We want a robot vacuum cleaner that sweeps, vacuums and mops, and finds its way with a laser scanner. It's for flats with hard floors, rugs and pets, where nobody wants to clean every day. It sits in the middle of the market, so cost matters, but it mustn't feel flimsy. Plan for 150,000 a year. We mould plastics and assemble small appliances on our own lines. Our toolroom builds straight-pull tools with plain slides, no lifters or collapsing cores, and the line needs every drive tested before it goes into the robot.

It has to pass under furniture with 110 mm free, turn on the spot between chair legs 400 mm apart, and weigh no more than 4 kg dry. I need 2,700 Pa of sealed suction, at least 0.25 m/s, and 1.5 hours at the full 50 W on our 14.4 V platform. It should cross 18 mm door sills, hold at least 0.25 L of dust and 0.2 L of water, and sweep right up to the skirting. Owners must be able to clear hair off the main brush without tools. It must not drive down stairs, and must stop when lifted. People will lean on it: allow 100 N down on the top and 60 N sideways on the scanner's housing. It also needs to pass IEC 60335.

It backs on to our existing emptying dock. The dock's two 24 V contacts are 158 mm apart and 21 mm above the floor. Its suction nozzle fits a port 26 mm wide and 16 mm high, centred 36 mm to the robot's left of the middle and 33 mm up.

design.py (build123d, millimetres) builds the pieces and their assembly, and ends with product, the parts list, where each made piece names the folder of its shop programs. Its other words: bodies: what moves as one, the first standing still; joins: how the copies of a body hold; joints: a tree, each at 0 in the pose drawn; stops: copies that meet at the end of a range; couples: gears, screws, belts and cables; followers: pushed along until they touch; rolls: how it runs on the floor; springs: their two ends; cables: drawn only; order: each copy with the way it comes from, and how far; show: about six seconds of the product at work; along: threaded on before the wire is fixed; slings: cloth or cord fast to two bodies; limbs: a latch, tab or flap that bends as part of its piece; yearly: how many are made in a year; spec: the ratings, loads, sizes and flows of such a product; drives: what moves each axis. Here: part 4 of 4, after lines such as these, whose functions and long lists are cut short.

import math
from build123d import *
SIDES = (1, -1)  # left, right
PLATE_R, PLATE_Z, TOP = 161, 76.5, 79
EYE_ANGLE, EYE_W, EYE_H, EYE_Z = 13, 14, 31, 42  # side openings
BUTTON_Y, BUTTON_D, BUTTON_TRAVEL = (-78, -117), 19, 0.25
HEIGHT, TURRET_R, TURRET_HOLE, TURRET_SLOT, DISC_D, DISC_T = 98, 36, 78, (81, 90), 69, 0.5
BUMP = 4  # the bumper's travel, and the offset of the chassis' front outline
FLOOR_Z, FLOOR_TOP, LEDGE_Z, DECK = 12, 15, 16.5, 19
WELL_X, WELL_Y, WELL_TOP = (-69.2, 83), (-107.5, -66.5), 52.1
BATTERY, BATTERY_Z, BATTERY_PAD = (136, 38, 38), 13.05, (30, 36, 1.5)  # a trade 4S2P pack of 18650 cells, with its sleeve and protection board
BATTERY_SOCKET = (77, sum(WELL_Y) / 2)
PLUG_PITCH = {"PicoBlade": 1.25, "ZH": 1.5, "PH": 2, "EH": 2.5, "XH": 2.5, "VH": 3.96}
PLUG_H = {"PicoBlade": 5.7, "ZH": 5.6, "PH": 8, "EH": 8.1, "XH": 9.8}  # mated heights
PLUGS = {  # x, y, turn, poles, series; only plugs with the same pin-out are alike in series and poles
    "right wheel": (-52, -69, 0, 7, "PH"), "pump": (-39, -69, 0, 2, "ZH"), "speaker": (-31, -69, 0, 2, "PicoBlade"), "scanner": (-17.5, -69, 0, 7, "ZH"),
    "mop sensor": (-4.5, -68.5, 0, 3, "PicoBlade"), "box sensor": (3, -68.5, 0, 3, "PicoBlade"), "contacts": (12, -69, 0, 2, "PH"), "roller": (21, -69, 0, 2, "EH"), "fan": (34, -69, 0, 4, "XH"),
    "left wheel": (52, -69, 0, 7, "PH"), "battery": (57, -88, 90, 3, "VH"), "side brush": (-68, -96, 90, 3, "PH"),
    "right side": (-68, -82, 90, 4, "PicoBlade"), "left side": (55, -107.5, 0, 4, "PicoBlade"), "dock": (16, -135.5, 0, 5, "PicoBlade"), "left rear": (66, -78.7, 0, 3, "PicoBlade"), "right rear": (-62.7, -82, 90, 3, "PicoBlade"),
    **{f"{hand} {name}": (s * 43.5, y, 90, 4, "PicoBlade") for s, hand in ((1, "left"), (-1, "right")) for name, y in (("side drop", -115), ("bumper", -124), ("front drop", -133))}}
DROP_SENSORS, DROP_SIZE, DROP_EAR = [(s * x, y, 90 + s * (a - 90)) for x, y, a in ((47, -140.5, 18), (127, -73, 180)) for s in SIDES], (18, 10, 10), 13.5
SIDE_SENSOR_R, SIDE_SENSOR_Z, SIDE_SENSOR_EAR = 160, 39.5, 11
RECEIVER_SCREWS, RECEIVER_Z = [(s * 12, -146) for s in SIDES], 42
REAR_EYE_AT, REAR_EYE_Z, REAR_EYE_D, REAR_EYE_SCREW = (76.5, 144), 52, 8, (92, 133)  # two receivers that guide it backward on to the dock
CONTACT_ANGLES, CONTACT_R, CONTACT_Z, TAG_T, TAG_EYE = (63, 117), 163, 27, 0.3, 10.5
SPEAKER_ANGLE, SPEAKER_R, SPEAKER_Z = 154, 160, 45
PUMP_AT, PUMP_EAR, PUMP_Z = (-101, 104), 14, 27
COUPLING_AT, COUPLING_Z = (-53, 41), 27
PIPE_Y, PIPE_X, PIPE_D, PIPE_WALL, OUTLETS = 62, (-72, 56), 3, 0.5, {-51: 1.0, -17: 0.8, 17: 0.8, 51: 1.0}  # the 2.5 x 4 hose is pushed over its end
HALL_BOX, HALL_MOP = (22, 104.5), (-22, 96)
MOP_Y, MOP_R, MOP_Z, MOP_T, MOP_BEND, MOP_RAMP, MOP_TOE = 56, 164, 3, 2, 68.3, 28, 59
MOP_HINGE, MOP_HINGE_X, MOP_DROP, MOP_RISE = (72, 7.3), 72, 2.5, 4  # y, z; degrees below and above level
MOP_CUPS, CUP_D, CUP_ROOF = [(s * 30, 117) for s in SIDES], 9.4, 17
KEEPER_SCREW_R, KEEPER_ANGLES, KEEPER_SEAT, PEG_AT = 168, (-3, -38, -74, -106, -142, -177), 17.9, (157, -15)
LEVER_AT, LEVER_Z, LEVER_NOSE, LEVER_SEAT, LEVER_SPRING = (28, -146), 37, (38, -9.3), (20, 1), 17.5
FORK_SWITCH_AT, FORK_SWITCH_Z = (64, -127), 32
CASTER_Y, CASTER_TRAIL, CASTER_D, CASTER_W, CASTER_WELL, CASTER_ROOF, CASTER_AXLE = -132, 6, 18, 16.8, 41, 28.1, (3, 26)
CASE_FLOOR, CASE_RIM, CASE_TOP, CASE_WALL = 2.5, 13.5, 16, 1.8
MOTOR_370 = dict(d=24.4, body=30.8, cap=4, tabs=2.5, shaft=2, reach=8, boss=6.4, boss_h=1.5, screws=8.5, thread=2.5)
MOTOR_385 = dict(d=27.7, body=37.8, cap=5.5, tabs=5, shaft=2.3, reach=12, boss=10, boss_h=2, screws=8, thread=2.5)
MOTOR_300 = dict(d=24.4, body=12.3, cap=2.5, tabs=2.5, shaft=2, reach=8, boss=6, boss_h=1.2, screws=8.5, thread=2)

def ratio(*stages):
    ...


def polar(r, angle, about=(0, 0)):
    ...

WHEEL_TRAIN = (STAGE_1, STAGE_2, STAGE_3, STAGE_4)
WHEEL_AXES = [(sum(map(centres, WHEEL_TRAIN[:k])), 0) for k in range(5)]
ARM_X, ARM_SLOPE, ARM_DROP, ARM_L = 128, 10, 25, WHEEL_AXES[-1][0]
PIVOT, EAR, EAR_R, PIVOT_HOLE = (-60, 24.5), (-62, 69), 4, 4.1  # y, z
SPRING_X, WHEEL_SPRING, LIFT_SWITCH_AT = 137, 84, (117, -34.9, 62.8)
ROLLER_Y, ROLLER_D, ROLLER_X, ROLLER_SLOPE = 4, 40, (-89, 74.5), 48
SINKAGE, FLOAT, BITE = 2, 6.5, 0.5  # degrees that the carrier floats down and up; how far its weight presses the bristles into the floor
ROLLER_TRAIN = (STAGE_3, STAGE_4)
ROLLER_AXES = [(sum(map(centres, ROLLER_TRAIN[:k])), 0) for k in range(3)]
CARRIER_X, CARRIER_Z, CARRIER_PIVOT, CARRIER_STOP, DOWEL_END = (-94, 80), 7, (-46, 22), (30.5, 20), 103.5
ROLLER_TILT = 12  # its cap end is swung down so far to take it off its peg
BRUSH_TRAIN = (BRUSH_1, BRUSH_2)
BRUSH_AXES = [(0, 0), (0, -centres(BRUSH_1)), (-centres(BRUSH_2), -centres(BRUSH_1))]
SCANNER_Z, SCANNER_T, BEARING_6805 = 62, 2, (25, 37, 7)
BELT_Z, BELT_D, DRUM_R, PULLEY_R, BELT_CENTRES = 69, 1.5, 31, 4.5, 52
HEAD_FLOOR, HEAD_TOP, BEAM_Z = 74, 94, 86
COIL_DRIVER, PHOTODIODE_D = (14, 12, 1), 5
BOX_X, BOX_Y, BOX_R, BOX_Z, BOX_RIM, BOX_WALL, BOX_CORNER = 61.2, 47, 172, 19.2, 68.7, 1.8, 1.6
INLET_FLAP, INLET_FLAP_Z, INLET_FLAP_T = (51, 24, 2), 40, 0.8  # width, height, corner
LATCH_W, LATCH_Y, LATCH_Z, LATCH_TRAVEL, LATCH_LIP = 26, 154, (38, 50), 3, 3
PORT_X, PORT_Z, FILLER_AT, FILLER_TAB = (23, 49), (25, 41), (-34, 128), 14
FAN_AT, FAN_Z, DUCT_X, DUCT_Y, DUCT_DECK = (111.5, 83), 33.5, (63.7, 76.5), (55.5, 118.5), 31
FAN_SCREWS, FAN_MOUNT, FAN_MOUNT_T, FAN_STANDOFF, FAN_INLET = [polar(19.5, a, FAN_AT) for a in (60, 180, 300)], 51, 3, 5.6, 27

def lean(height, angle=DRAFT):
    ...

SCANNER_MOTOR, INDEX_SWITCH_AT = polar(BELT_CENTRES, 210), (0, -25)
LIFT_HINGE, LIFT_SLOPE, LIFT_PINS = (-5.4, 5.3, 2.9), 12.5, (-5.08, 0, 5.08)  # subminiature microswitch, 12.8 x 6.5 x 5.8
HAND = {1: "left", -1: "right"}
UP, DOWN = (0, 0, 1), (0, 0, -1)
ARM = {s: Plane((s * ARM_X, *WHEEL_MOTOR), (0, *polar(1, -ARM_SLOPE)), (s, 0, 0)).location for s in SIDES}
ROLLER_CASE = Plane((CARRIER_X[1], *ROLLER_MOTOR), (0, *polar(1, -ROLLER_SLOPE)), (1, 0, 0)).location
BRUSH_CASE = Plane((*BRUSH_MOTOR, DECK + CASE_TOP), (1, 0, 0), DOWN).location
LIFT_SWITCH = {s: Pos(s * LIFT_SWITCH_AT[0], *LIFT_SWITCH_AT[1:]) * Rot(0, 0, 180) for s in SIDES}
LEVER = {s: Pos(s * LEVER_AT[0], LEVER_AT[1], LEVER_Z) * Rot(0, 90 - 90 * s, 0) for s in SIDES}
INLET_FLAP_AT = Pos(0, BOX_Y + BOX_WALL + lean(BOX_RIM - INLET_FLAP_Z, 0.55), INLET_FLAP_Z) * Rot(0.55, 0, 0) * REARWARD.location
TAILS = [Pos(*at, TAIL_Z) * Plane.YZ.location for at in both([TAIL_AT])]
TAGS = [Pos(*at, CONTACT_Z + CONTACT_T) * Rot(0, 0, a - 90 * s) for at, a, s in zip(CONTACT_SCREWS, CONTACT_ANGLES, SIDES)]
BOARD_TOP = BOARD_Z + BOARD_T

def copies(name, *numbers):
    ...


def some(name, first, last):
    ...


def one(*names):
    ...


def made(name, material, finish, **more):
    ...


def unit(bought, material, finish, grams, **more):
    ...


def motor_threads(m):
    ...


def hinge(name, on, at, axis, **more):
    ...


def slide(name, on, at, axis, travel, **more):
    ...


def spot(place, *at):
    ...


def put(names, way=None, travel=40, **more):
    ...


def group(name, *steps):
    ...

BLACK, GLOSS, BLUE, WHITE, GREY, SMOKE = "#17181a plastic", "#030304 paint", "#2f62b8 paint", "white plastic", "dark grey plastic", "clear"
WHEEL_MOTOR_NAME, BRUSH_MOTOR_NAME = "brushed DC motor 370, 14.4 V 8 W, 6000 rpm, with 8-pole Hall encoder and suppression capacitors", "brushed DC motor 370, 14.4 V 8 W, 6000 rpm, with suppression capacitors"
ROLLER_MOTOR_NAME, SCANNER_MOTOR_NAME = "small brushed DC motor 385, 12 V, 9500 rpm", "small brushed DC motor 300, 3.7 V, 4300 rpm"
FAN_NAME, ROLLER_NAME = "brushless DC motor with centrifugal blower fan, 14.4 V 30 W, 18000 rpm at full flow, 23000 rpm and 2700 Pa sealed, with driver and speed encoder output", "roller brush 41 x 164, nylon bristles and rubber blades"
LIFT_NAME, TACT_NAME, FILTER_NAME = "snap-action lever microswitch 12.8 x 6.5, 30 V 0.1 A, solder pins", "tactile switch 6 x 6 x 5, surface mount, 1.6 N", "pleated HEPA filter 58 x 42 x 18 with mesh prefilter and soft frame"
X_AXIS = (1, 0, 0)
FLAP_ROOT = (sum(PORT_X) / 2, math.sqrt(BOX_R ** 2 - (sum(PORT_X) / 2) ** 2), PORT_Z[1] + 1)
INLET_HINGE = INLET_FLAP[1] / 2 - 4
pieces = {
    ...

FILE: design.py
    **made("Caster fork", "acetal (POM)", BLACK), **made("Caster roller", "PA6", GREY),
    **{k: v for hand in ("Left", "Right") for part in ("wheel case", "arm", "arm cover") for k, v in made(f"{hand} {part}", "ABS", BLACK).items()},
    **made("Pivot block", "acetal (POM)", BLACK), **made("Small pinion", "brass C360", "brass"), **made("Roller pinion", "brass C360", "brass"),
    **made("First gear", "PA6", "#e6dfc8 plastic"), **made("Second gear", "acetal (POM)", WHITE), **made("Third gear", "PA6", "#e6dfc8 plastic"), **made("Output gear", "acetal (POM)", WHITE),
    **made("Wheel shaft", "stainless steel 304", "stainless steel"), **made("Short shaft", "stainless steel 304", "stainless steel"),
    **{k: v for pin in ("Arm pin", "Long carrier pin", "Short carrier pin", "Caster axle", "Small pin") for k, v in made(pin, "stainless steel 304", "stainless steel").items()},
    **made("Bellows frame", "ABS", GREY), **made("Inlet gasket", "foam", "dark grey foam"), **made("Duct seal", "foam", "dark grey foam"), **made("Lid seal", "rubber EPDM", "dark grey rubber"),
    **made("Wheel hub", "ABS", BLACK), **made("Tyre", "TPE", "dark grey rubber"), **made("Wheel spring", "stainless steel 304", "stainless steel"),
    **made("Roller carrier", "ABS", GREY), **made("Roller guard", "PC-ABS", GREY), **made("Scraper", "rubber EPDM", "dark grey rubber"), **made("Bellows", "rubber EPDM", "dark grey rubber"),
    **made("Roller cap", "acetal (POM)", "light grey plastic"), **made("Roller gear case", "ABS", BLACK), **made("Roller gear cover", "ABS", BLACK), **made("Drive peg", "acetal (POM)", WHITE),
    **made("Brush gear case", "ABS", BLACK), **made("Brush gear cover", "ABS", BLACK), **made("Brush gear", "PA6", "#e6dfc8 plastic"), **made("Brush output gear", "acetal (POM)", WHITE),
    **made("Felt seal", "felt", "grey felt"), **made("Side brush hub", "TPU", "black rubber"),
    **made("Scanner base", "PC-ABS", BLACK), **made("Scanner rotor", "PC-ABS", BLACK), **made("Scanner hood", "PC-ABS", BLACK), **made("Scanner pulley", "brass C360", "brass"),
    **made("Turret cap", "PC-ABS", "#101114 plastic"), **made("Turret disc", "aluminium 5052-H32", "dark grey anodised aluminium"),
    **made("Box", "ABS", SMOKE), **made("Tank lid", "ABS", SMOKE), **made("Dust lid", "ABS", SMOKE), **made("Box fascia", "ABS", BLACK),
    **made("Emptying flap", "rubber EPDM", "black rubber"), **made("Inlet flap", "rubber EPDM", "black rubber"), **made("Latch", "acetal (POM)", GREY), **made("Latch spring", "stainless steel 304", "stainless steel"), **made("Filler plug", "silicone", "blue rubber"),
    **made("Fan duct", "ABS", BLACK), **made("Duct gasket", "foam", "dark grey foam"), **made("Fan mount", "rubber EPDM", "black rubber"),
    **made("Water pipe", "stainless steel 304", "stainless steel"), **made("Mop plate", "PC-ABS", GREY), **made("Mop holder", "PC-ABS", GREY), **made("Mop spring", "stainless steel 304", "stainless steel"),
    **made("Tail roller", "acetal (POM)", GREY), **made("Battery pad", "foam", "black foam"),
    **made("Main board", "FR4", "green"), **made("Charging contact", "phosphor bronze", "nickel"),
    **{f"{use} screw": {"bought": "TAPPING 2.9x9.5"} for use in ("Top cover", "Bottom cover", "Module", "Roller case", "Scanner", "Fixing", "Sensor")}, "Board screw": {"bought": "TAPPING 2.9x6.5"},
    **{f"{use} screw": {"bought": "TAPPING 2.2x6.5"} for use in ("Bumper", "Side brush", "Optics", "Turret")}, "Gear cover screw": {"bought": "TAPPING 2.2x9.5"},
    "Motor screw": {"bought": "ISO7045 M2.5x4"}, "Scanner motor screw": {"bought": "ISO7045 M2x4"}, "Fan screw": {"bought": "ISO7045 M3x8"},  # these three go in with thread locker
    "Gear pin": {"bought": "ISO2338 2x14"}, "Magnet": {"bought": "MAGNET 6x3"},
    "Scanner bearing outer ring": {"bought": "BEARING 6805"}, "Scanner bearing inner ring": {"bought": "BEARING 6805"},
    "Bush": unit("sintered bronze bush 4 x 8 x 3", "sintered bronze SINT-A50, oil-soaked", "bronze", 0.75),
    "Solder tag": unit("solder tag M3, straight", "brass, tinned", "tinned", 0.105), "Battery socket": unit("snap-in panel connector, 3 poles, 9 A", "PA6", WHITE, 1.5),
    "Wheel motor": unit(WHEEL_MOTOR_NAME, "steel", "zinc steel", 52, threads=motor_threads(MOTOR_370)), "Wheel motor shaft": unit(WHEEL_MOTOR_NAME, "steel", "steel", 3), "Wheel encoder": unit(WHEEL_MOTOR_NAME, "FR4", "green", 2),
    "Brush motor": unit(BRUSH_MOTOR_NAME, "steel", "zinc steel", 52, threads=motor_threads(MOTOR_370)), "Brush motor shaft": unit(BRUSH_MOTOR_NAME, "steel", "steel", 0.3),
    "Roller motor": unit(ROLLER_MOTOR_NAME, "steel", "zinc steel", 75.2, threads=motor_threads(MOTOR_385)), "Roller motor shaft": unit(ROLLER_MOTOR_NAME, "steel", "steel", 0.48),
    "Scanner motor": unit(SCANNER_MOTOR_NAME, "steel", "zinc steel", 21.6, threads=motor_threads(MOTOR_300)), "Scanner motor shaft": unit(SCANNER_MOTOR_NAME, "steel", "steel", 0.24),
    "Fan": unit(FAN_NAME, "PBT-GF30", WHITE, 150, threads=[{"male": False, "d": 3, "pitch": 0.5, "from": [x - FAN_AT[0], y - FAN_AT[1], 0], "to": [x - FAN_AT[0], y - FAN_AT[1], 4.2]} for x, y in FAN_SCREWS]),
    "Fan impeller": unit(FAN_NAME, "PBT-GF30", BLACK, 25),
    "Lift switch": unit(LIFT_NAME, "pbt", BLACK, 0.52), "Lift switch lever": unit(LIFT_NAME, "stainless steel 301", "stainless steel", 0.1),
    "Button switch": unit(TACT_NAME, "pa6", BLACK, 0.25), "Button switch plunger": unit(TACT_NAME, "pom", "grey plastic", 0.034),
    "Roller core": unit(ROLLER_NAME, "ABS", GREY, 42), "Roller blade": unit(ROLLER_NAME, "TPE", "blue rubber", 2.5), "Roller bristles": unit(ROLLER_NAME, "PA6", "light grey plastic", 2),
    "Bristle tuft": unit("nylon bristle tuft 53 long, 0.15 filaments", "PA6", "grey plastic", 0.4),
    "Filter frame": unit(FILTER_NAME, "TPE", "black rubber", 9), "Filter pleats": unit(FILTER_NAME, "paper", "white", 4), "Filter mesh": unit(FILTER_NAME, "fabric", "grey fabric", 0.3),
    "Mop cloth": unit("microfibre mop pad with hook-and-loop backing", "fabric", "light blue fabric", 30),
    "Battery": unit("lithium-ion battery pack 14.4 V 6.7 Ah, 4S2P 18650 of 3.35 Ah, with protection board and thermistor", "cells in shrink sleeve", "blue plastic", 415),
    "Scanner optics": unit("laser triangulation scanner optics, class 1, 8 m, with line sensor board", "PC", BLACK, 28),
    "Coil driver": unit("wireless power driver board 14 x 12, 5 V 1.5 W, with optical data receiver", "FR4", "green", 0.6),
    "Sending coil": unit("wireless power coil 17.5 mm", "copper", "copper", 4), "Receiving coil": unit("wireless power coil 21 mm with optical data sender", "copper", "copper", 5),
    "Index switch": unit("slotted optical encoder switch, 2.4 mm gap, 3.3 V", "PC", BLACK, 0.4), "Scanner belt": unit("round drive belt 1.5 mm, endless, 220 long", "polyurethane", "black rubber", 0.5, flexible=True),
    "Bumper switch": unit("slotted optical switch, 4.4 mm gap, 3.3 V", "PC", BLACK, 1), "Drop sensor": unit("infrared reflective drop sensor, 3.3 V", "PC", "#0b0508 plastic", 3),
    "Side sensor": unit("infrared wall distance sensor, 3.3 V", "PC", "#0b0508 plastic", 6), "Dock receiver": unit("infrared dock beacon receiver, 38 kHz, 3.3 V", "PC", "#0b0508 plastic", 6),
    "Rear receiver": unit("infrared dock beacon receiver, single eye, 38 kHz, 3.3 V", "PC", "#0b0508 plastic", 2),
    "Hall sensor": unit("Hall switch on a carrier board, 3.3 V", "FR4", "green", 0.3), "Speaker": unit("mylar cone speaker 28 mm, 8 ohm, 1 W", "zinc steel", "zinc steel", 5.5),
    "Water pump": unit("micro diaphragm water pump 5 V 1 W with check valves and bracket", "POM", WHITE, 28), "Water coupling": unit("barbed elbow 3 mm with mounting stud", "ABS", WHITE, 0.7),
    "Tank valve": unit("duckbill valve 7 mm", "silicone", "white rubber", 0.2), "Pipe plug": unit("silicone plug 2.3 x 5", "silicone", "white rubber", 0.05),
}

bodies = {"chassis": one("Chassis")}
joints, couples, followers, stops, springs, drives, order = [], [], [], [], [], [], []
joins = [[*one(a, b), how] for a, b, how in (
    ("Top plate", "Top cover", "glue"), ("Rear rim", "Top cover", "glue"), ("Front rim", "Bumper", "glue"), ("Window", "Bumper", "glue"), ("Rubber strip", "Bumper", "glue"),
    ("Turret disc", "Turret cap", "glue"), ("Caster axle", "Caster fork", "press"), ("Scraper", "Roller guard", "glue"), ("Roller guard", "Roller carrier", "snap"),
    ("Bellows", "Roller carrier", "glue"), ("Bellows", "Bellows frame", "glue"), ("Inlet gasket", "Bellows frame", "glue"), ("Roller pinion", "Roller motor shaft", "glue"),
    ("Scanner bearing outer ring", "Scanner base", "glue"), ("Scanner bearing inner ring", "Scanner rotor", "glue"), ("Scanner hood", "Scanner rotor", "glue"),
    ("Sending coil", "Scanner base", "glue"), ("Coil driver", "Scanner base", "glue"), ("Receiving coil", "Scanner rotor", "glue"), ("Index switch", "Scanner base", "glue"), ("Scanner pulley", "Scanner motor shaft", "glue"),
    ("Tank lid", "Box", "weld"), ("Lid seal", "Dust lid", "glue"), ("Box fascia", "Box", "glue"), ("Emptying flap", "Box", "glue"), ("Inlet flap", "Box", "glue"), ("Magnet", "Box", "glue"),
    ("Lid seal", "Box", "press"), ("Filler plug", "Tank lid", "press"), ("Filter frame", "Box", "press"),  # soft push fits that the user undoes
    ("Tank valve", "Box", "press"), ("Duct gasket", "Fan duct", "glue"), ("Water coupling", "Chassis", "glue"), ("Water pipe", "Chassis", "glue"), ("Pipe plug", "Water pipe", "press"),
    ("Mop cloth", "Mop plate", "glue"),  # hook-and-loop tape, which peels off for washing
    ("Mop holder", "Chassis", "snap"), ("Speaker", "Chassis", "glue"), ("Battery socket", "Chassis", "snap"))]


def join(names, to, how):
    joins.extend([name, to, how] for name in names)


def gear_train(on, place, axes, train, axis, stations):
    """Joints and meshes of a gearbox. stations: the body's name and the gear of each axis, from the motor on."""
    for (name, _), at in zip(stations, axes):
        joints.append(hinge(name, on, spot(place, *at, CASE_TOP / 2), axis))
    for (name, gear), (after, wheel), stage in reversed(list(zip(stations, stations[1:], train))):
        couples.append({"follows": name, "drive": after, "ratio": ratio(stage), "between": [gear, wheel]})


def gearbox_steps(name, out, case, cover, motor, pinion_copy, gears, last, shaft_copy, pins, bushes, screws, motor_screws):
    """A gearbox is built from its cover's side; the joins that this makes are listed with it."""
    back = tuple(-v for v in out)
    join([*pins, bushes[0]], case, "press")
    join(bushes[1:], cover, "press")
    join([last], shaft_copy, "press")
    return [put(case), put(bushes[0], out, 20), put(pins, out, 20), put(motor, back, 25), put(motor_screws, out, 20), put(pinion_copy, out, 20), *(put(gear, out, 20) for gear in gears),
            group(f"{name} output", put(shaft_copy), put(last, out, 30)), put(f"@{name} output", out, 40),
            group(f"{name} cover", put(cover), put(bushes[1], back, 10)), put(f"@{name} cover", out, 15), put(screws, out, 15)]


for n, s in enumerate(SIDES, 1):
    hand, Hand, out, inward = HAND[s], HAND[s].capitalize(), (s, 0, 0), (-s, 0, 0)
    mine = lambda *names: [f"{name}-{n}" for name in names]
    arm, cover, case, hook = *one(f"{Hand} arm", f"{Hand} arm cover", f"{Hand} wheel case"), f"Headed pin-{n + 3}"
    pins, bushes, screws, motor_screws = some("Gear pin", 3 * n - 2, 3 * n), some("Bush", 2 * n - 1, 2 * n), some("Gear cover screw", 3 * n - 2, 3 * n), some("Motor screw", 2 * n - 1, 2 * n)
    stations = list(zip([f"{hand} {part}" for part in ("wheel rotor", "first gear", "second gear", "third gear", "wheel")], mine("Small pinion", "First gear", "Second gear", "Third gear", "Output gear")))
    bodies.update({name: [gear] for name, gear in stations})
    bodies[f"{hand} wheel rotor"] += mine("Wheel motor shaft")
    bodies[f"{hand} wheel"] += mine("Wheel shaft", "Wheel hub", "Tyre")
    bodies.update({f"{hand} arm": [arm, cover, *mine("Wheel motor", "Wheel encoder"), hook, *pins, *bushes, *screws, *motor_screws], f"{hand} lift switch": mine("Lift switch lever"), f"{hand} bumper lever": mine("Bumper lever")})
    joints.append(hinge(f"{hand} arm", "chassis", (s * ARM_X, *PIVOT), X_AXIS, range=[-ARM_DROP, 0], lifted=True, holds_by="load"))  # the robot's weight holds it up against its spring
    gear_train(f"{hand} arm", ARM[s], WHEEL_AXES, WHEEL_TRAIN, X_AXIS, stations)
    joints += [hinge(f"{hand} lift switch", "chassis", spot(LIFT_SWITCH[s], *LIFT_HINGE), DOWN, range=[0, 10.5]), hinge(f"{hand} bumper lever", "chassis", spot(LEVER[s], 0, 0, 0), (0, 0, s), range=[0, 6.5])]
    followers += [{"joint": f"{hand} lift switch", "between": [*mine("Lift switch lever"), arm], "toward": -1}, {"joint": f"{hand} bumper lever", "between": [*mine("Bumper lever"), "Bumper-1"], "toward": -1}]
    stops += [{"joint": f"{hand} arm", "at": 0, "between": [cover, case]}, {"joint": f"{hand} arm", "at": -ARM_DROP, "between": [arm, case]}]
    seat = spot(LEVER[s], *LEVER_SEAT, 0)
    springs += [{"copy": f"Wheel spring-{n}", "from": [f"{hand} arm", [s * SPRING_X, EAR[0] + 2.1, EAR[1]]], "to": ["chassis", [s * SPRING_X, EAR[0] + 2.1 + WHEEL_SPRING, EAR[1]]]},
                {"copy": f"Lever spring-{n}", "from": [f"{hand} bumper lever", list(seat)], "to": ["chassis", [seat[0], seat[1] + LEVER_SPRING, seat[2]]]}]
    drives.append({"joint": f"{hand} wheel", "by": mine("Wheel motor", "Wheel motor shaft"), "rated": 0.15, "peak": 0.6, "speed": 490, "brake": False})
    joins += [[*mine("Small pinion", "Wheel motor shaft"), "glue"], [hook, arm, "press"], [*mine("Wheel hub", "Wheel shaft"), "press"], [*mine("Tyre", "Wheel hub"), "overmould"],
              [*mine("Arm pin"), case, "press"], [*mine("Pivot block", "Arm pin"), "press"], [*mine("Lift switch"), case, "press"], [*mine("Headed pin"), "Chassis-1", "press"]]
    order += [group(f"{hand} arm", *gearbox_steps(f"{hand} arm", out, arm, cover, mine("Wheel motor", "Wheel motor shaft", "Wheel encoder"), *mine("Small pinion"), mine("First gear", "Third gear", "Second gear"),
                                                 *mine("Output gear", "Wheel shaft"), pins, bushes, screws, motor_screws), put(hook, out, 20),
                    group(f"{hand} wheel", put(mine("Wheel hub")), put(mine("Tyre"), in_place="poured")), put(f"@{hand} wheel", inward, 25)),  # the tyre is injected over the hub
              group(f"{hand} module", put(case), put(f"@{hand} arm", DOWN, 70), put(mine("Arm pin"), out, 50), put(mine("Pivot block"), inward, 10), put(mine("Lift switch", "Lift switch lever"), UP, 15), put(mine("Wheel spring"), UP, 15))]

ROLLER_BRUSH = [*one("Roller core"), *some("Roller blade", 1, 3), *some("Roller bristles", 1, 3)]
CARRIER_PINS = [*some("Long carrier pin", 1, 2), *some("Short carrier pin", 1, 2)]
BOX_PARTS = one("Box", "Tank lid", "Dust lid", "Lid seal", "Box fascia", "Emptying flap", "Inlet flap", "Filler plug", "Tank valve", "Filter frame", "Filter pleats", "Filter mesh", "Magnet", "Latch spring")
bodies.update({
    "carrier": [*one("Roller carrier", "Roller guard", "Scraper", "Bellows", "Roller cap", "Roller gear case", "Roller gear cover", "Roller motor"), *CARRIER_PINS, *some("Roller case screw", 1, 2),
                "Gear pin-7", *some("Bush", 5, 6), *some("Gear cover screw", 7, 9), *some("Motor screw", 5, 6)],
    "roller rotor": one("Roller motor shaft", "Roller pinion"), "roller gear": ["Third gear-3"], "roller": [*ROLLER_BRUSH, "Output gear-3", "Short shaft-1", "Drive peg-1"],
    "brush rotor": ["Brush motor shaft-1", "Small pinion-3"], "brush gear": one("Brush gear"),
    "side brush": [*one("Brush output gear", "Side brush hub", "Side brush screw", "Felt seal"), "Short shaft-2", "Drive peg-2", *some("Bristle tuft", 1, 3)],
    "scanner": [*one("Scanner rotor", "Scanner hood", "Scanner optics", "Scanner bearing inner ring", "Receiving coil"), *some("Optics screw", 1, 2)], "scanner pulley": one("Scanner motor shaft", "Scanner pulley"),
    "fan": one("Fan impeller"), "caster": [*one("Caster fork", "Caster axle"), "Headed pin-3"], "caster roller": one("Caster roller"),
    "left tail roller": ["Tail roller-1"], "right tail roller": ["Tail roller-2"], "mop": one("Mop plate", "Mop cloth"),
    "bumper": [*one("Bumper", "Front rim", "Window", "Rubber strip", "Retaining strip"), *some("Bumper screw", 1, 6)], "box": BOX_PARTS, "latch": one("Latch"),
    "home button": one("Button", "Button switch plunger"), "power button": ["Button-2", "Button switch plunger-2"]})
joints.append(hinge("carrier", "chassis", (0, *CARRIER_PIVOT), X_AXIS, range=[-SINKAGE, FLOAT], lifted=True, holds_by="load"))  # it rests on the floor by its brush, between its stops
gear_train("carrier", ROLLER_CASE, ROLLER_AXES, ROLLER_TRAIN, X_AXIS, [("roller rotor", "Roller pinion-1"), ("roller gear", "Third gear-3"), ("roller", "Output gear-3")])
gear_train("chassis", BRUSH_CASE, BRUSH_AXES, BRUSH_TRAIN, UP, [("brush rotor", "Small pinion-3"), ("brush gear", "Brush gear-1"), ("side brush", "Brush output gear-1")])
joints += [hinge("scanner", "chassis", (0, 0, BELT_Z), UP), hinge("scanner pulley", "chassis", (*SCANNER_MOTOR, BELT_Z), UP), hinge("fan", "chassis", (*FAN_AT, FAN_Z + 25), UP),
           hinge("caster", "chassis", (0, CASTER_Y, CASTER_ROOF + 4), UP), hinge("caster roller", "caster", (0, CASTER_Y + CASTER_TRAIL, CASTER_D / 2), X_AXIS),
           *(hinge(f"{HAND[s]} tail roller", "chassis", spot(place, 0, 0, 0), X_AXIS) for s, place in zip(SIDES, TAILS)),
           hinge("mop", "chassis", (0, *MOP_HINGE), X_AXIS, range=[-MOP_DROP, MOP_RISE], lifted=True, holds_by="load"),  # its springs lower it and the floor lifts it
           slide("bumper", "chassis", (0, PEG_AT[1], DECK), (0, 1, 0), BUMP),  # a knock on one side also shifts it 2.4 sideways, which trips that side's switch alone
           slide("box", "chassis", (0, 100, BOX_Z), (0, 1, 0), 130, comes_out=True, after={"latch": LATCH_TRAVEL}),
           slide("latch", "box", (0, LATCH_Y + 8, LATCH_Z[1]), DOWN, LATCH_TRAVEL),
           *(slide(name, "chassis", (0, y, TOP), DOWN, BUTTON_TRAVEL) for name, y in zip(("home button", "power button"), BUTTON_Y))]
couples.append({"follows": "scanner pulley", "drive": "scanner", "between": one("Scanner pulley", "Scanner rotor"), "belt": "Scanner belt-1"})
stops += [{"joint": "carrier", "at": -SINKAGE, "between": ["Long carrier pin-2", "Bottom cover-1"]}, {"joint": "carrier", "at": FLOAT, "between": ["Long carrier pin-2", "Chassis-1"]},
          *({"joint": "bumper", "at": at, "between": one("Retaining strip", "Chassis")} for at in (0, BUMP)),
          *({"joint": "mop", "at": at, "between": one("Mop plate", "Mop holder")} for at in (-MOP_DROP, MOP_RISE)),
          {"joint": "latch", "at": 0, "between": one("Latch", "Tank lid")}, {"joint": "latch", "at": LATCH_TRAVEL, "between": one("Latch", "Box")}]
springs.append({"copy": "Latch spring-1", "from": ["box", [0, LATCH_Y + 8.2, BOX_Z + BOX_WALL]], "to": ["latch", [0, LATCH_Y + 8.2, LATCH_Z[1] - 2]]})
springs += [{"copy": f"Mop spring-{n}", "from": ["chassis", [*at, CUP_ROOF]], "to": ["mop", [*at, MOP_Z + MOP_T]]} for n, at in enumerate(MOP_CUPS, 1)]
drives += [{"joint": "roller", "by": one("Roller motor", "Roller motor shaft"), "rated": 0.05, "peak": 0.1, "speed": 6600, "brake": False},
           {"joint": "side brush", "by": one("Brush motor", "Brush motor shaft"), "rated": 0.03, "peak": 0.12, "speed": 1080, "brake": False},
           {"joint": "scanner", "by": one("Scanner motor", "Scanner motor shaft"), "rated": 0.003, "peak": 0.01, "speed": 2160, "brake": False},
           {"joint": "fan", "by": one("Fan", "Fan impeller"), "rated": 0.012, "peak": 0.02, "speed": 108000, "brake": False}]
join(CARRIER_PINS, "Roller carrier-1", "press")
join(some("Bristle tuft", 1, 3), "Side brush hub-1", "overmould")
join([*some("Hall sensor", 1, 2), *some("Battery pad", 3, 4)], "Chassis-1", "glue")
join(some("Battery pad", 1, 2), "Bottom cover-1", "glue")
join(some("Small pin", 1, 2), "Bottom cover-1", "press")
join(some("Small pin", 3, 4), "Mop holder-1", "press")
join(some("Button switch", 1, 2), "Main board-1", "solder")
joins += [["Small pinion-3", "Brush motor shaft-1", "glue"], ["Drive peg-1", "Short shaft-1", "press"], ["Drive peg-2", "Short shaft-2", "press"], ["Headed pin-3", "Caster fork-1", "press"], ["Magnet-2", "Mop holder-1", "glue"]]

LEFT, RIGHT, REAR, FRONT = (1, 0, 0), (-1, 0, 0), (0, 1, 0), (0, -1, 0)
order += [
    group("brush drive", *gearbox_steps("brush", DOWN, *one("Brush gear case", "Brush gear cover"), one("Brush motor", "Brush motor shaft"), "Small pinion-3", one("Brush gear"), "Brush output gear-1", "Short shaft-2",
                                        ["Gear pin-8"], some("Bush", 7, 8), some("Gear cover screw", 10, 11), some("Motor screw", 7, 8)), put("Felt seal-1", DOWN, 10), put("Drive peg-2", DOWN, 10)),
    group("roller drive", *gearbox_steps("roller", LEFT, *one("Roller gear case", "Roller gear cover"), one("Roller motor", "Roller motor shaft"), "Roller pinion-1", ["Third gear-3"], "Output gear-3", "Short shaft-1",
                                         ["Gear pin-7"], some("Bush", 5, 6), some("Gear cover screw", 7, 9), some("Motor screw", 5, 6)), put("Drive peg-1", RIGHT, 10)),
    group("roller module", put("Roller carrier-1"), put(CARRIER_PINS[:2], LEFT, 25), put(CARRIER_PINS[2:], RIGHT, 15), put("Bellows-1", REAR, 10), put("Bellows frame-1", REAR, 10), put("Inlet gasket-1", REAR, 10),
          put("@roller drive", LEFT, 60), put(some("Roller case screw", 1, 2), LEFT, 20), group("roller", put(ROLLER_BRUSH), put("Roller cap-1", RIGHT, 10)),
          put("@roller", turn={"at": [ROLLER_X[1] - 2.5, ROLLER_Y, ROLLER_D / 2 - 3], "axis": [0, -1, 0], "angle": ROLLER_TILT}, path=[[-8, 0, -lean(8, ROLLER_TILT)], [0, 0, -45]]),  # as the user changes it
          group("guard", put("Roller guard-1"), put("Scraper-1", DOWN, 10)), put("@guard", DOWN, 20)),
    group("scanner", put("Scanner base-1"), put(one("Scanner bearing outer ring", "Scanner bearing inner ring"), UP, 15), put(one("Sending coil"), UP, 15), put(one("Coil driver", "Index switch"), DOWN, 12),
          put(one("Scanner motor", "Scanner motor shaft"), DOWN, 15), put(some("Scanner motor screw", 1, 2), UP, 10), put("Scanner pulley-1", UP, 10),
          group("head", put("Scanner rotor-1"), put("Receiving coil-1", UP, 10), put("Scanner optics-1", UP, 10), put(some("Optics screw", 1, 2), UP, 15)), put("@head", UP, 15),
          put("Scanner belt-1", in_place="wound"),  # an endless belt, stretched over drum and pulley
          put("Scanner hood-1", UP, 30), put("Turret cap-1", UP, 30), put("Turret disc-1", UP, 5), put(some("Turret screw", 1, 3), UP, 30)),
    group("blower", put("Fan duct-1"), put("Duct gasket-1", RIGHT, 10), put("Fan mount-1", UP), put(one("Fan", "Fan impeller"), UP), put(some("Fan screw", 1, 3), DOWN, 20)),
    group("board", put("Main board-1"), put(one("Button switch", "Button switch plunger"), UP, 10), put(["Button switch-2", "Button switch plunger-2"], UP, 10)),
    group("top", put("Top cover-1"), put("Rear rim-1", UP, 10), put("Top plate-1", UP, 10)),
    group("bumper", put("Bumper-1"), put("Window-1", REAR, 20), put("Front rim-1", UP, 10), put("Rubber strip-1", FRONT, 20)),
    group("box", put("Box-1"), put(one("Magnet", "Latch spring"), UP, 55), put("Latch-1", UP), put("Tank lid-1", UP, 10), put("Box fascia-1", REAR, 10), put("Emptying flap-1", REAR, 10),
          put("Tank valve-1", FRONT, 12), put("Filler plug-1", UP, 10), put(one("Filter frame", "Filter pleats", "Filter mesh"), LEFT, 25), put("Inlet flap-1", path=[[0, 3, 0], [0, 0, 45]]),
          group("dust lid", put("Dust lid-1"), put("Lid seal-1", DOWN, 10)), put("@dust lid", UP, 10)),
    put("Chassis-1"),
    put(some("Drop sensor", 1, 4), UP, 65), put(some("Sensor screw", 1, 4), UP, 50),
    put([*some("Hall sensor", 1, 2), *some("Side sensor", 1, 2), *some("Charging contact", 1, 2), *one("Water pump", "Water coupling", "Speaker", "Battery socket", "Duct seal")], UP, 65),
    put(some("Solder tag", 1, 2), UP, 50),
    group("pipe", put("Water pipe-1"), put("Pipe plug-1", LEFT, 10)), put("@pipe", UP, 65),
    group("caster", put("Caster fork-1"), put("Caster roller-1", DOWN, 20), put("Caster axle-1", LEFT, 30)), put("@caster", DOWN, 30), put("Headed pin-3", UP, 30),
    put(some("Bumper lever", 1, 2), UP), put(some("Headed pin", 1, 2), UP), put(some("Lever spring", 1, 2), UP), put(some("Bumper switch", 1, 2), path=[[0, 2, 0], [0, 0, 45]]),
    put("Dock receiver-1", UP), put(some("Fixing screw", 1, 10), UP, 50), put(some("Rear receiver", 1, 2), UP), put(some("Fixing screw", 11, 12), UP),
    put("@brush drive", UP, 70), put(copies("Module screw", 11, 12), DOWN, 20), put("@left module", UP, 75), put(copies("Module screw", 1, 3, 5, 7), DOWN, 20),
    put("@right module", UP, 75), put(copies("Module screw", 2, 4, 6, 8), DOWN, 20), put("@blower", UP, 60), put(copies("Module screw", 9, 10), DOWN, 20),
    put("@board", UP, 20), put(some("Board screw", 1, 6), UP, 20), put("@scanner", UP, 30), put(some("Scanner screw", 1, 4), UP),
    put("@roller module", DOWN, 65), put("@box", REAR, 135),
    put(some("Button", 1, 2), UP, 20), put("@top", UP, 90), put(some("Top cover screw", 1, 6), DOWN, 65),
    put("@bumper", FRONT, 190), put("Retaining strip-1", DOWN, 20), put(some("Bumper screw", 1, 6), DOWN, 20),
    put(some("Battery pad", 3, 4), DOWN, 50), put("Battery-1", DOWN, 50),
    group("bottom", put("Bottom cover-1"), put(some("Battery pad", 1, 2), UP, 10), put(some("Tail roller", 1, 2), DOWN, 15), put("Small pin-1", LEFT, 15), put("Small pin-2", RIGHT, 15)),
    put("@bottom", DOWN, 25), put(some("Bottom cover screw", 1, 6), DOWN, 20),
    group("side brush", put(some("Bristle tuft", 1, 3)), put("Side brush hub-1", in_place="poured")), put("@side brush", DOWN, 15), put("Side brush screw-1", DOWN, 15),  # the hub is injected over the tufts
    group("mop", put("Mop holder-1"), put("Magnet-2", UP, 10), put(some("Mop spring", 1, 2), DOWN, 15), put("Mop plate-1", DOWN, 15), put("Small pin-3", LEFT, 15), put("Small pin-4", RIGHT, 15), put("Mop cloth-1", DOWN, 10)),
    put("@mop", DOWN, 20)]


def lead(d, colours, *points, first=(), last=None, on="chassis", to=None, row=(1, 0, 0), tags=()):
    """Cores that run side by side through points; the last lies on the body that they reach. first: their ways at the first points. tags: the terminals to which they part at the end, one for each."""
    if tags:
        points = (*points, sum(map(Vector, tags), Vector()) / len(tags))
    points, side, rows = [Vector(*p) for p in points], Vector(*row), []
    ways = [((b - a).normalized() + (c - b).normalized()).normalized() for a, b, c in zip(points, points[1:], points[2:])]
    ways = [(points[1] - points[0]).normalized(), *ways, Vector(*last) if last else (points[-1] - points[-2]).normalized()]
    ways[:len(first)] = [Vector(*way) for way in first]
    for p, way in zip(points, ways):
        side = (side - way * side.dot(way)).normalized()
        rows.append((to if to and p is points[-1] else on, p, side, way))
    colours = colours.split()
    cores = [{"d": d, "finish": colour if colour == "clear" else f"{colour} plastic", "through": [[body, list(p + side * d * (k - (len(colours) - 1) / 2)), list(way)] for body, p, side, way in rows]}
             for k, colour in enumerate(colours)]
    for core, tag in zip(cores, tags):
        core["through"][-1][1] = list(tag)
    return cores


def motor_tags(place, m, turn):
    """The tips of a motor's two terminals."""
    return [spot(place, *polar(s * m["d"] * 0.33, turn), -m["body"] - m["tabs"]) for s in SIDES]

def plugged(plug, d, colours, *points, pole=0, **ends):
    """Straight up through the mated plug, then a bend of three diameters across its row."""
    x, y, turn, _, series = PLUGS[plug]
    row, out = Vector(*polar(1, turn)), Vector(*polar(1, turn + 90))
    foot = Vector(x, y, BOARD_TOP) + row * pole * PLUG_PITCH[series]
    top, out = foot + Vector(0, 0, PLUG_H[series]), out * math.copysign(1, out.dot(Vector(*points[0]) - foot))
    return lead(d, colours, foot, top, top + (out + Vector(*UP)) * 3 * d, *points, first=(UP, UP, out), row=row, **ends)


# Supply rails
#   DOCK  24 V 1.2 A   charging contacts, series diode, LT3652HV charger (1.2 A, then 16.8 V, with timer and thermistor), which runs from the dock alone and wakes a flat pack
#   PACK  14.4 V   battery, 7 A fuse
#   VBAT  14.4 V 3.5 A (6 A peak)   PACK through the main switch, a P-MOSFET that the power button or the dock closes and the controller holds
#   +5V   2 A   step-down converter from VBAT, which starts at 12.7 V and stops at 11.1 V, so that a flat pack charges unloaded; also feeds the Linux core module, which navigates
#   +3V3  0.8 A   regulator from +5V; also feeds the buffer through which the core module talks to controller and radio
# Loads, their drivers and plugs
#   wheel motors, VBAT, 1.4 A stalled: a DRV8871 bridge each, which also brakes and limits to 0.7 A; Hall encoder and lift switch to the controller; plugs "left wheel", "right wheel"
#   roller motor, VBAT, 4.3 A stalled: a DRV8870 bridge that limits to 1.5 A, and a 1.1 A resettable fuse; plug "roller", 2 A
#   side brush motor, VBAT, 1.4 A stalled: low-side MOSFET, flyback diode, a shunt by which the controller cuts off at 0.4 A, and a 0.5 A resettable fuse; plug "side brush"
#   fan, VBAT, 2.1 A: its own driver, with speed command and speed output; plug "fan"
#   pump and scanner motor, +5V: low-side MOSFET and diode; plugs "pump", "scanner", which also has the index switch
#   scanner head, +5V, 0.3 A: the coil driver under the scanner's base feeds the sending coil and returns the head's data; plug "scanner"
#   drop, side, bumper and Hall sensors and the dock receivers in nose and tail, +3V3: controller inputs; a plug each
#   speaker: amplifier on +5V; plug "speaker"
# There is no stop button: a lift switch, a drop sensor or the power button stops the drives through the controller, and a long press opens the main switch.
looms = [
    lead(1.8, "red white black", (*PLUGS["battery"][:2], BOARD_TOP + 5), (BATTERY_SOCKET[0] - 5.5, -87.5, BOARD_TOP + 5), (BATTERY_SOCKET[0] + 1, BATTERY_SOCKET[1], WELL_TOP + 6.5), first=(LEFT, LEFT), last=DOWN, row=REAR),
    lead(1.8, "red white black", (*BATTERY_SOCKET, WELL_TOP - 7.5), (78, -78, 32), (78, -79, 20), (78, -90, 16), (78.3, -99, 23), (77.5, -96, 34), (BATTERY[0] / 2, -91, 40), first=[DOWN], last=RIGHT),  # slack to draw the battery
    plugged("roller", 1.4, "red black", (19, -57, 68), (17, -50, 58), (21, -38, 47), tags=motor_tags(ROLLER_CASE, MOTOR_385, 90), last=LEFT, to="carrier"),
    plugged("side brush", 1.1, "red black", (-78, -100, 71.8), tags=motor_tags(BRUSH_CASE, MOTOR_370, 0), pole=0.5),
    plugged("fan", 1.1, "red black yellow blue", (37, -58, 73), (48, -48, 72.6), (72, -32, 71.6), (95, 10, 70), (96, 50, 68), (95.5, 69, 64), last=REAR),
    plugged("pump", 0.9, "red black", (-42, -59, 70.6), (-52, -51, 69.6), (-70, -40, 68), (-90, 10, 66), (-93, 70, 58), (-100, 112, 48), (-101, 122, PUMP_Z + 7.7), last=DOWN),
    plugged("speaker", 0.9, "white black", (-35, -59, 72), (-48, -51, 72), (-68, -39, 70.6), (-93, 10, 69), (-98, 46, 65), (-120, 59, 50), (*polar(SPEAKER_R - 4.7, SPEAKER_ANGLE), SPEAKER_Z)),
    plugged("contacts", 1.6, "red", (17, -55, 72), (42, -43, 70), (64, -27, 69.5), (85, 10, 68), (85, 55, 67), (83, 98, 64), (85, 127, 50), (84, 138, 38), spot(TAGS[0], TAG_EYE, 0, TAG_T), pole=0.5, last=DOWN),
    plugged("contacts", 1.6, "black", (6, -56, 72.7), (-10, -51, 72.5), (-32, -46, 72), (-60, -37, 71), (-84, 10, 65), (-86, 60, 61), (-85, 127, 48), (-84, 138, 38), spot(TAGS[1], TAG_EYE, 0, TAG_T), pole=-0.5, last=DOWN),
    plugged("scanner", 0.8, "red black orange", (-17, -60, 66.5), (-14, -49, 58), (-10, -36, 55.8), (-3, -14, 56.5), (0, -4, SCANNER_Z - COIL_DRIVER[2]), pole=0, last=UP),
    lead(0.4, "red black", (0, -2.75, SCANNER_Z), (0, -2.75, SCANNER_Z + SCANNER_T), (0, -3.5, SCANNER_Z + SCANNER_T + 2.5), first=(UP, UP)),  # the sending coil's ends
    plugged("scanner", 0.8, "red black white", (-12, -60, 66.5), (-9, -49, 58), (-4.5, -35, 55.8), (-1, -27.5, 57.5), (*INDEX_SWITCH_AT, SCANNER_Z), pole=2.5, last=UP),
    plugged("scanner", 0.9, "red black", (-22, -60, 66.5), (-22, -51, 57), (-29, -40, 48), tags=motor_tags(Pos(*SCANNER_MOTOR, SCANNER_Z), MOTOR_300, -90), pole=-2.5, last=RIGHT),
    lead(0.8, "red black orange", (0, 7, BELT_Z + 3), (0, 7, HEAD_FLOOR + 5), on="scanner"),
    plugged("dock", 0.8, "red black white white white", (14, -145, 67.5), (9.5, -153, 63), (8, -155, RECEIVER_Z + 14), last=DOWN),
    *(plugged(plug, 0.7, "red black green", (x, -60 - off, z), (-28, -50 - off, z), (-60, -41 - off, z - 1.5), (-80 - off, 10, z - 8), (-85 - off, 52, z - 13), (-74 - off, 88, 40), (-72, y, 25), (-63, y, 17.8), (-54, y, 17), (-42, y, 17), *rest)
      for plug, x, off, z, y, rest in (("mop sensor", -8, 0, 68.7, 103, [(-33, 102.6, 16.8), (HALL_MOP[0] - 3, HALL_MOP[1] + 4, 16.1)]), ("box sensor", -1, -2, 69.8, 106, [(0, 106, 16.8), (HALL_BOX[0] - 6, HALL_BOX[1], 16.1)]))),
    plugged("left rear", 0.7, "red black white", (67, -62, 67), (74, -38, 69), (89, 10, 71), (89, 55, 69), (87, 98, 67), (85, 128, 66), (79, 141, 63), (*REAR_EYE_AT, REAR_EYE_Z + 6), last=DOWN),
    plugged("right rear", 0.7, "red black white", (-71, -77, 70), (-76, -58, 66.5), (-86, -30, 71), (-97, 10, 71), (-92, 55, 69), (-88, 98, 67), (-85, 128, 66), (-79, 141, 63), (-REAR_EYE_AT[0], REAR_EYE_AT[1], REAR_EYE_Z + 6), last=DOWN),
    lead(4, "clear", (*COUPLING_AT, COUPLING_Z + 10), (-66, 40.5, 50), (-84, 40, 50), (-100, 52, 39), (-105, 66, 31.5), (PUMP_AT[0] - 4, PUMP_AT[1] - 26, PUMP_Z + 3), first=(UP, RIGHT), last=REAR, row=REAR),
    lead(4, "clear", (PUMP_AT[0] + 4, PUMP_AT[1] - 26, PUMP_Z - 3), (-92, 66.5, 20), (-81, 62, 17.2), (PIPE_X[0], PIPE_Y, FLOOR_TOP + PIPE_D / 2), first=[FRONT], last=LEFT, row=UP)]
for s, hand in HAND.items():
    side = lambda *points: [(s * x, y, z) for x, y, z in points]
    looms += [plugged(f"{hand} wheel", 1, "orange blue black yellow red", *side((57, -59, 72), (68, -56, 72), (82, -58, 69.5), (92, -64, 63), (94, -69.5, 52)), pole=-1, last=DOWN, to=f"{hand} arm"),
               plugged(f"{hand} wheel", 0.8, "black brown", *side((60 if s > 0 else 51, -60, 68.5), (82, -44, 66), (102, -33, 70)), tags=[spot(LIFT_SWITCH[s], x, -3.5, 3.5) for x in LIFT_PINS[::-2]], pole=2.5, last=(0.6 * s, 0, -0.8)),  # common and break contact
               plugged(f"{hand} front drop", 0.7, "red black blue white", *side((51, -135, 66.5), (54.5, -137.5, 58), (54.5, -138, DECK + DROP_SIZE[2])), last=DOWN),
               plugged(f"{hand} bumper", 0.7, "red black yellow", *side((52, -127, 67), (61, -133, 60), (FORK_SWITCH_AT[0], -134, FORK_SWITCH_Z + 10)), last=DOWN),
               plugged(f"{hand} side drop", 0.7, "red black blue white", *side((50, -112.5, 69.5), (60, -101, 71.5), (76, -90, 71), (100, -85, 55), (120, -79, 43), (126, -75, DECK + DROP_SIZE[2])), last=DOWN),
               plugged(f"{hand} side", 0.7, "red black green white", *side((61, -99.5, 69.5) if s > 0 else (76, -82, 68), (88, -84, 69), (120, -78, 69), (144, -68, 68), (154, -48, 66), (*polar(SIDE_SENSOR_R, -EYE_ANGLE), SIDE_SENSOR_Z + 18)), last=DOWN)]

product = {
    "name": "Robot vacuum cleaner with mop and laser scanner", "yearly": 150000,
    "pieces": pieces, "bodies": bodies, "joins": joins, "joints": joints, "stops": stops, "couples": couples, "followers": followers, "springs": springs, "drives": drives, "cables": [core for loom in looms for core in loom], "order": order,
    "slings": [["Bellows-1", "carrier", "chassis"]],  # a rubber bellows that is fast to both and folds
    "limbs": [{"name": "emptying flap", "of": "Emptying flap-1", "box": [[PORT_X[0] - 4, 155, PORT_Z[0] - 4], [PORT_X[1] + 4, 180, FLAP_ROOT[2]]], "at": list(FLAP_ROOT), "axis": [FLAP_ROOT[1] / BOX_R, -FLAP_ROOT[0] / BOX_R, 0], "range": [0, 40]},
              {"name": "inlet flap", "of": "Inlet flap-1", "box": [[-INLET_FLAP[0], -INLET_FLAP[1], -1], [INLET_FLAP[0], INLET_HINGE, 2]], "at": list(spot(INLET_FLAP_AT, 0, INLET_HINGE, INLET_FLAP_T / 2)), "axis": list(X_AXIS), "range": [0, 45]}],
    "rolls": {"along": [0, -1, 0], "wheels": [["left wheel", "Tyre-1"], ["right wheel", "Tyre-2"], ["caster roller", "Caster roller-1"]]},
    "show": [{"move": {"power button": BUTTON_TRAVEL}, "seconds": 0.3}, {"move": {"power button": 0, "scanner": 360, "fan": 720}, "seconds": 0.7},
             {"move": {"roll": 400, "side brush": 1080, "roller": 2160, "scanner": 1800, "fan": 5040}, "seconds": 3, "steady": True},
             {"move": {"bumper": BUMP, "carrier": FLOAT, "side brush": 1200, "roller": 2400, "scanner": 2000, "fan": 5600}, "seconds": 0.4},
             {"move": {"bumper": 0, "carrier": 0, "roll": 250, "caster": 180, "side brush": 1800, "roller": 3600, "scanner": 2880, "fan": 7920}, "seconds": 1.6}],
    "spec": {"size": [348, 350, HEIGHT], "grams": 3600,
             "volts": 14.4, "watts": 50, "run_hours": 1.5,
             "loads": [{"on": "Turret cap-1", "newtons": 60, "way": [0, 1, 0], "at": [0, -TURRET_R, HEAD_TOP]}, {"on": "Top plate-1", "newtons": 100, "way": [0, 0, -1], "at": [0, 100, TOP]}],
             "flows": [{"of": "air", "bar": 0.027, "in": [0, ROLLER_Y + 21.5, 22], "out": [FAN_AT[0] + 37, FAN_AT[1] - 28, FAN_Z + 12], "open": {"inlet flap": 45}, "bore": 10}]},
}
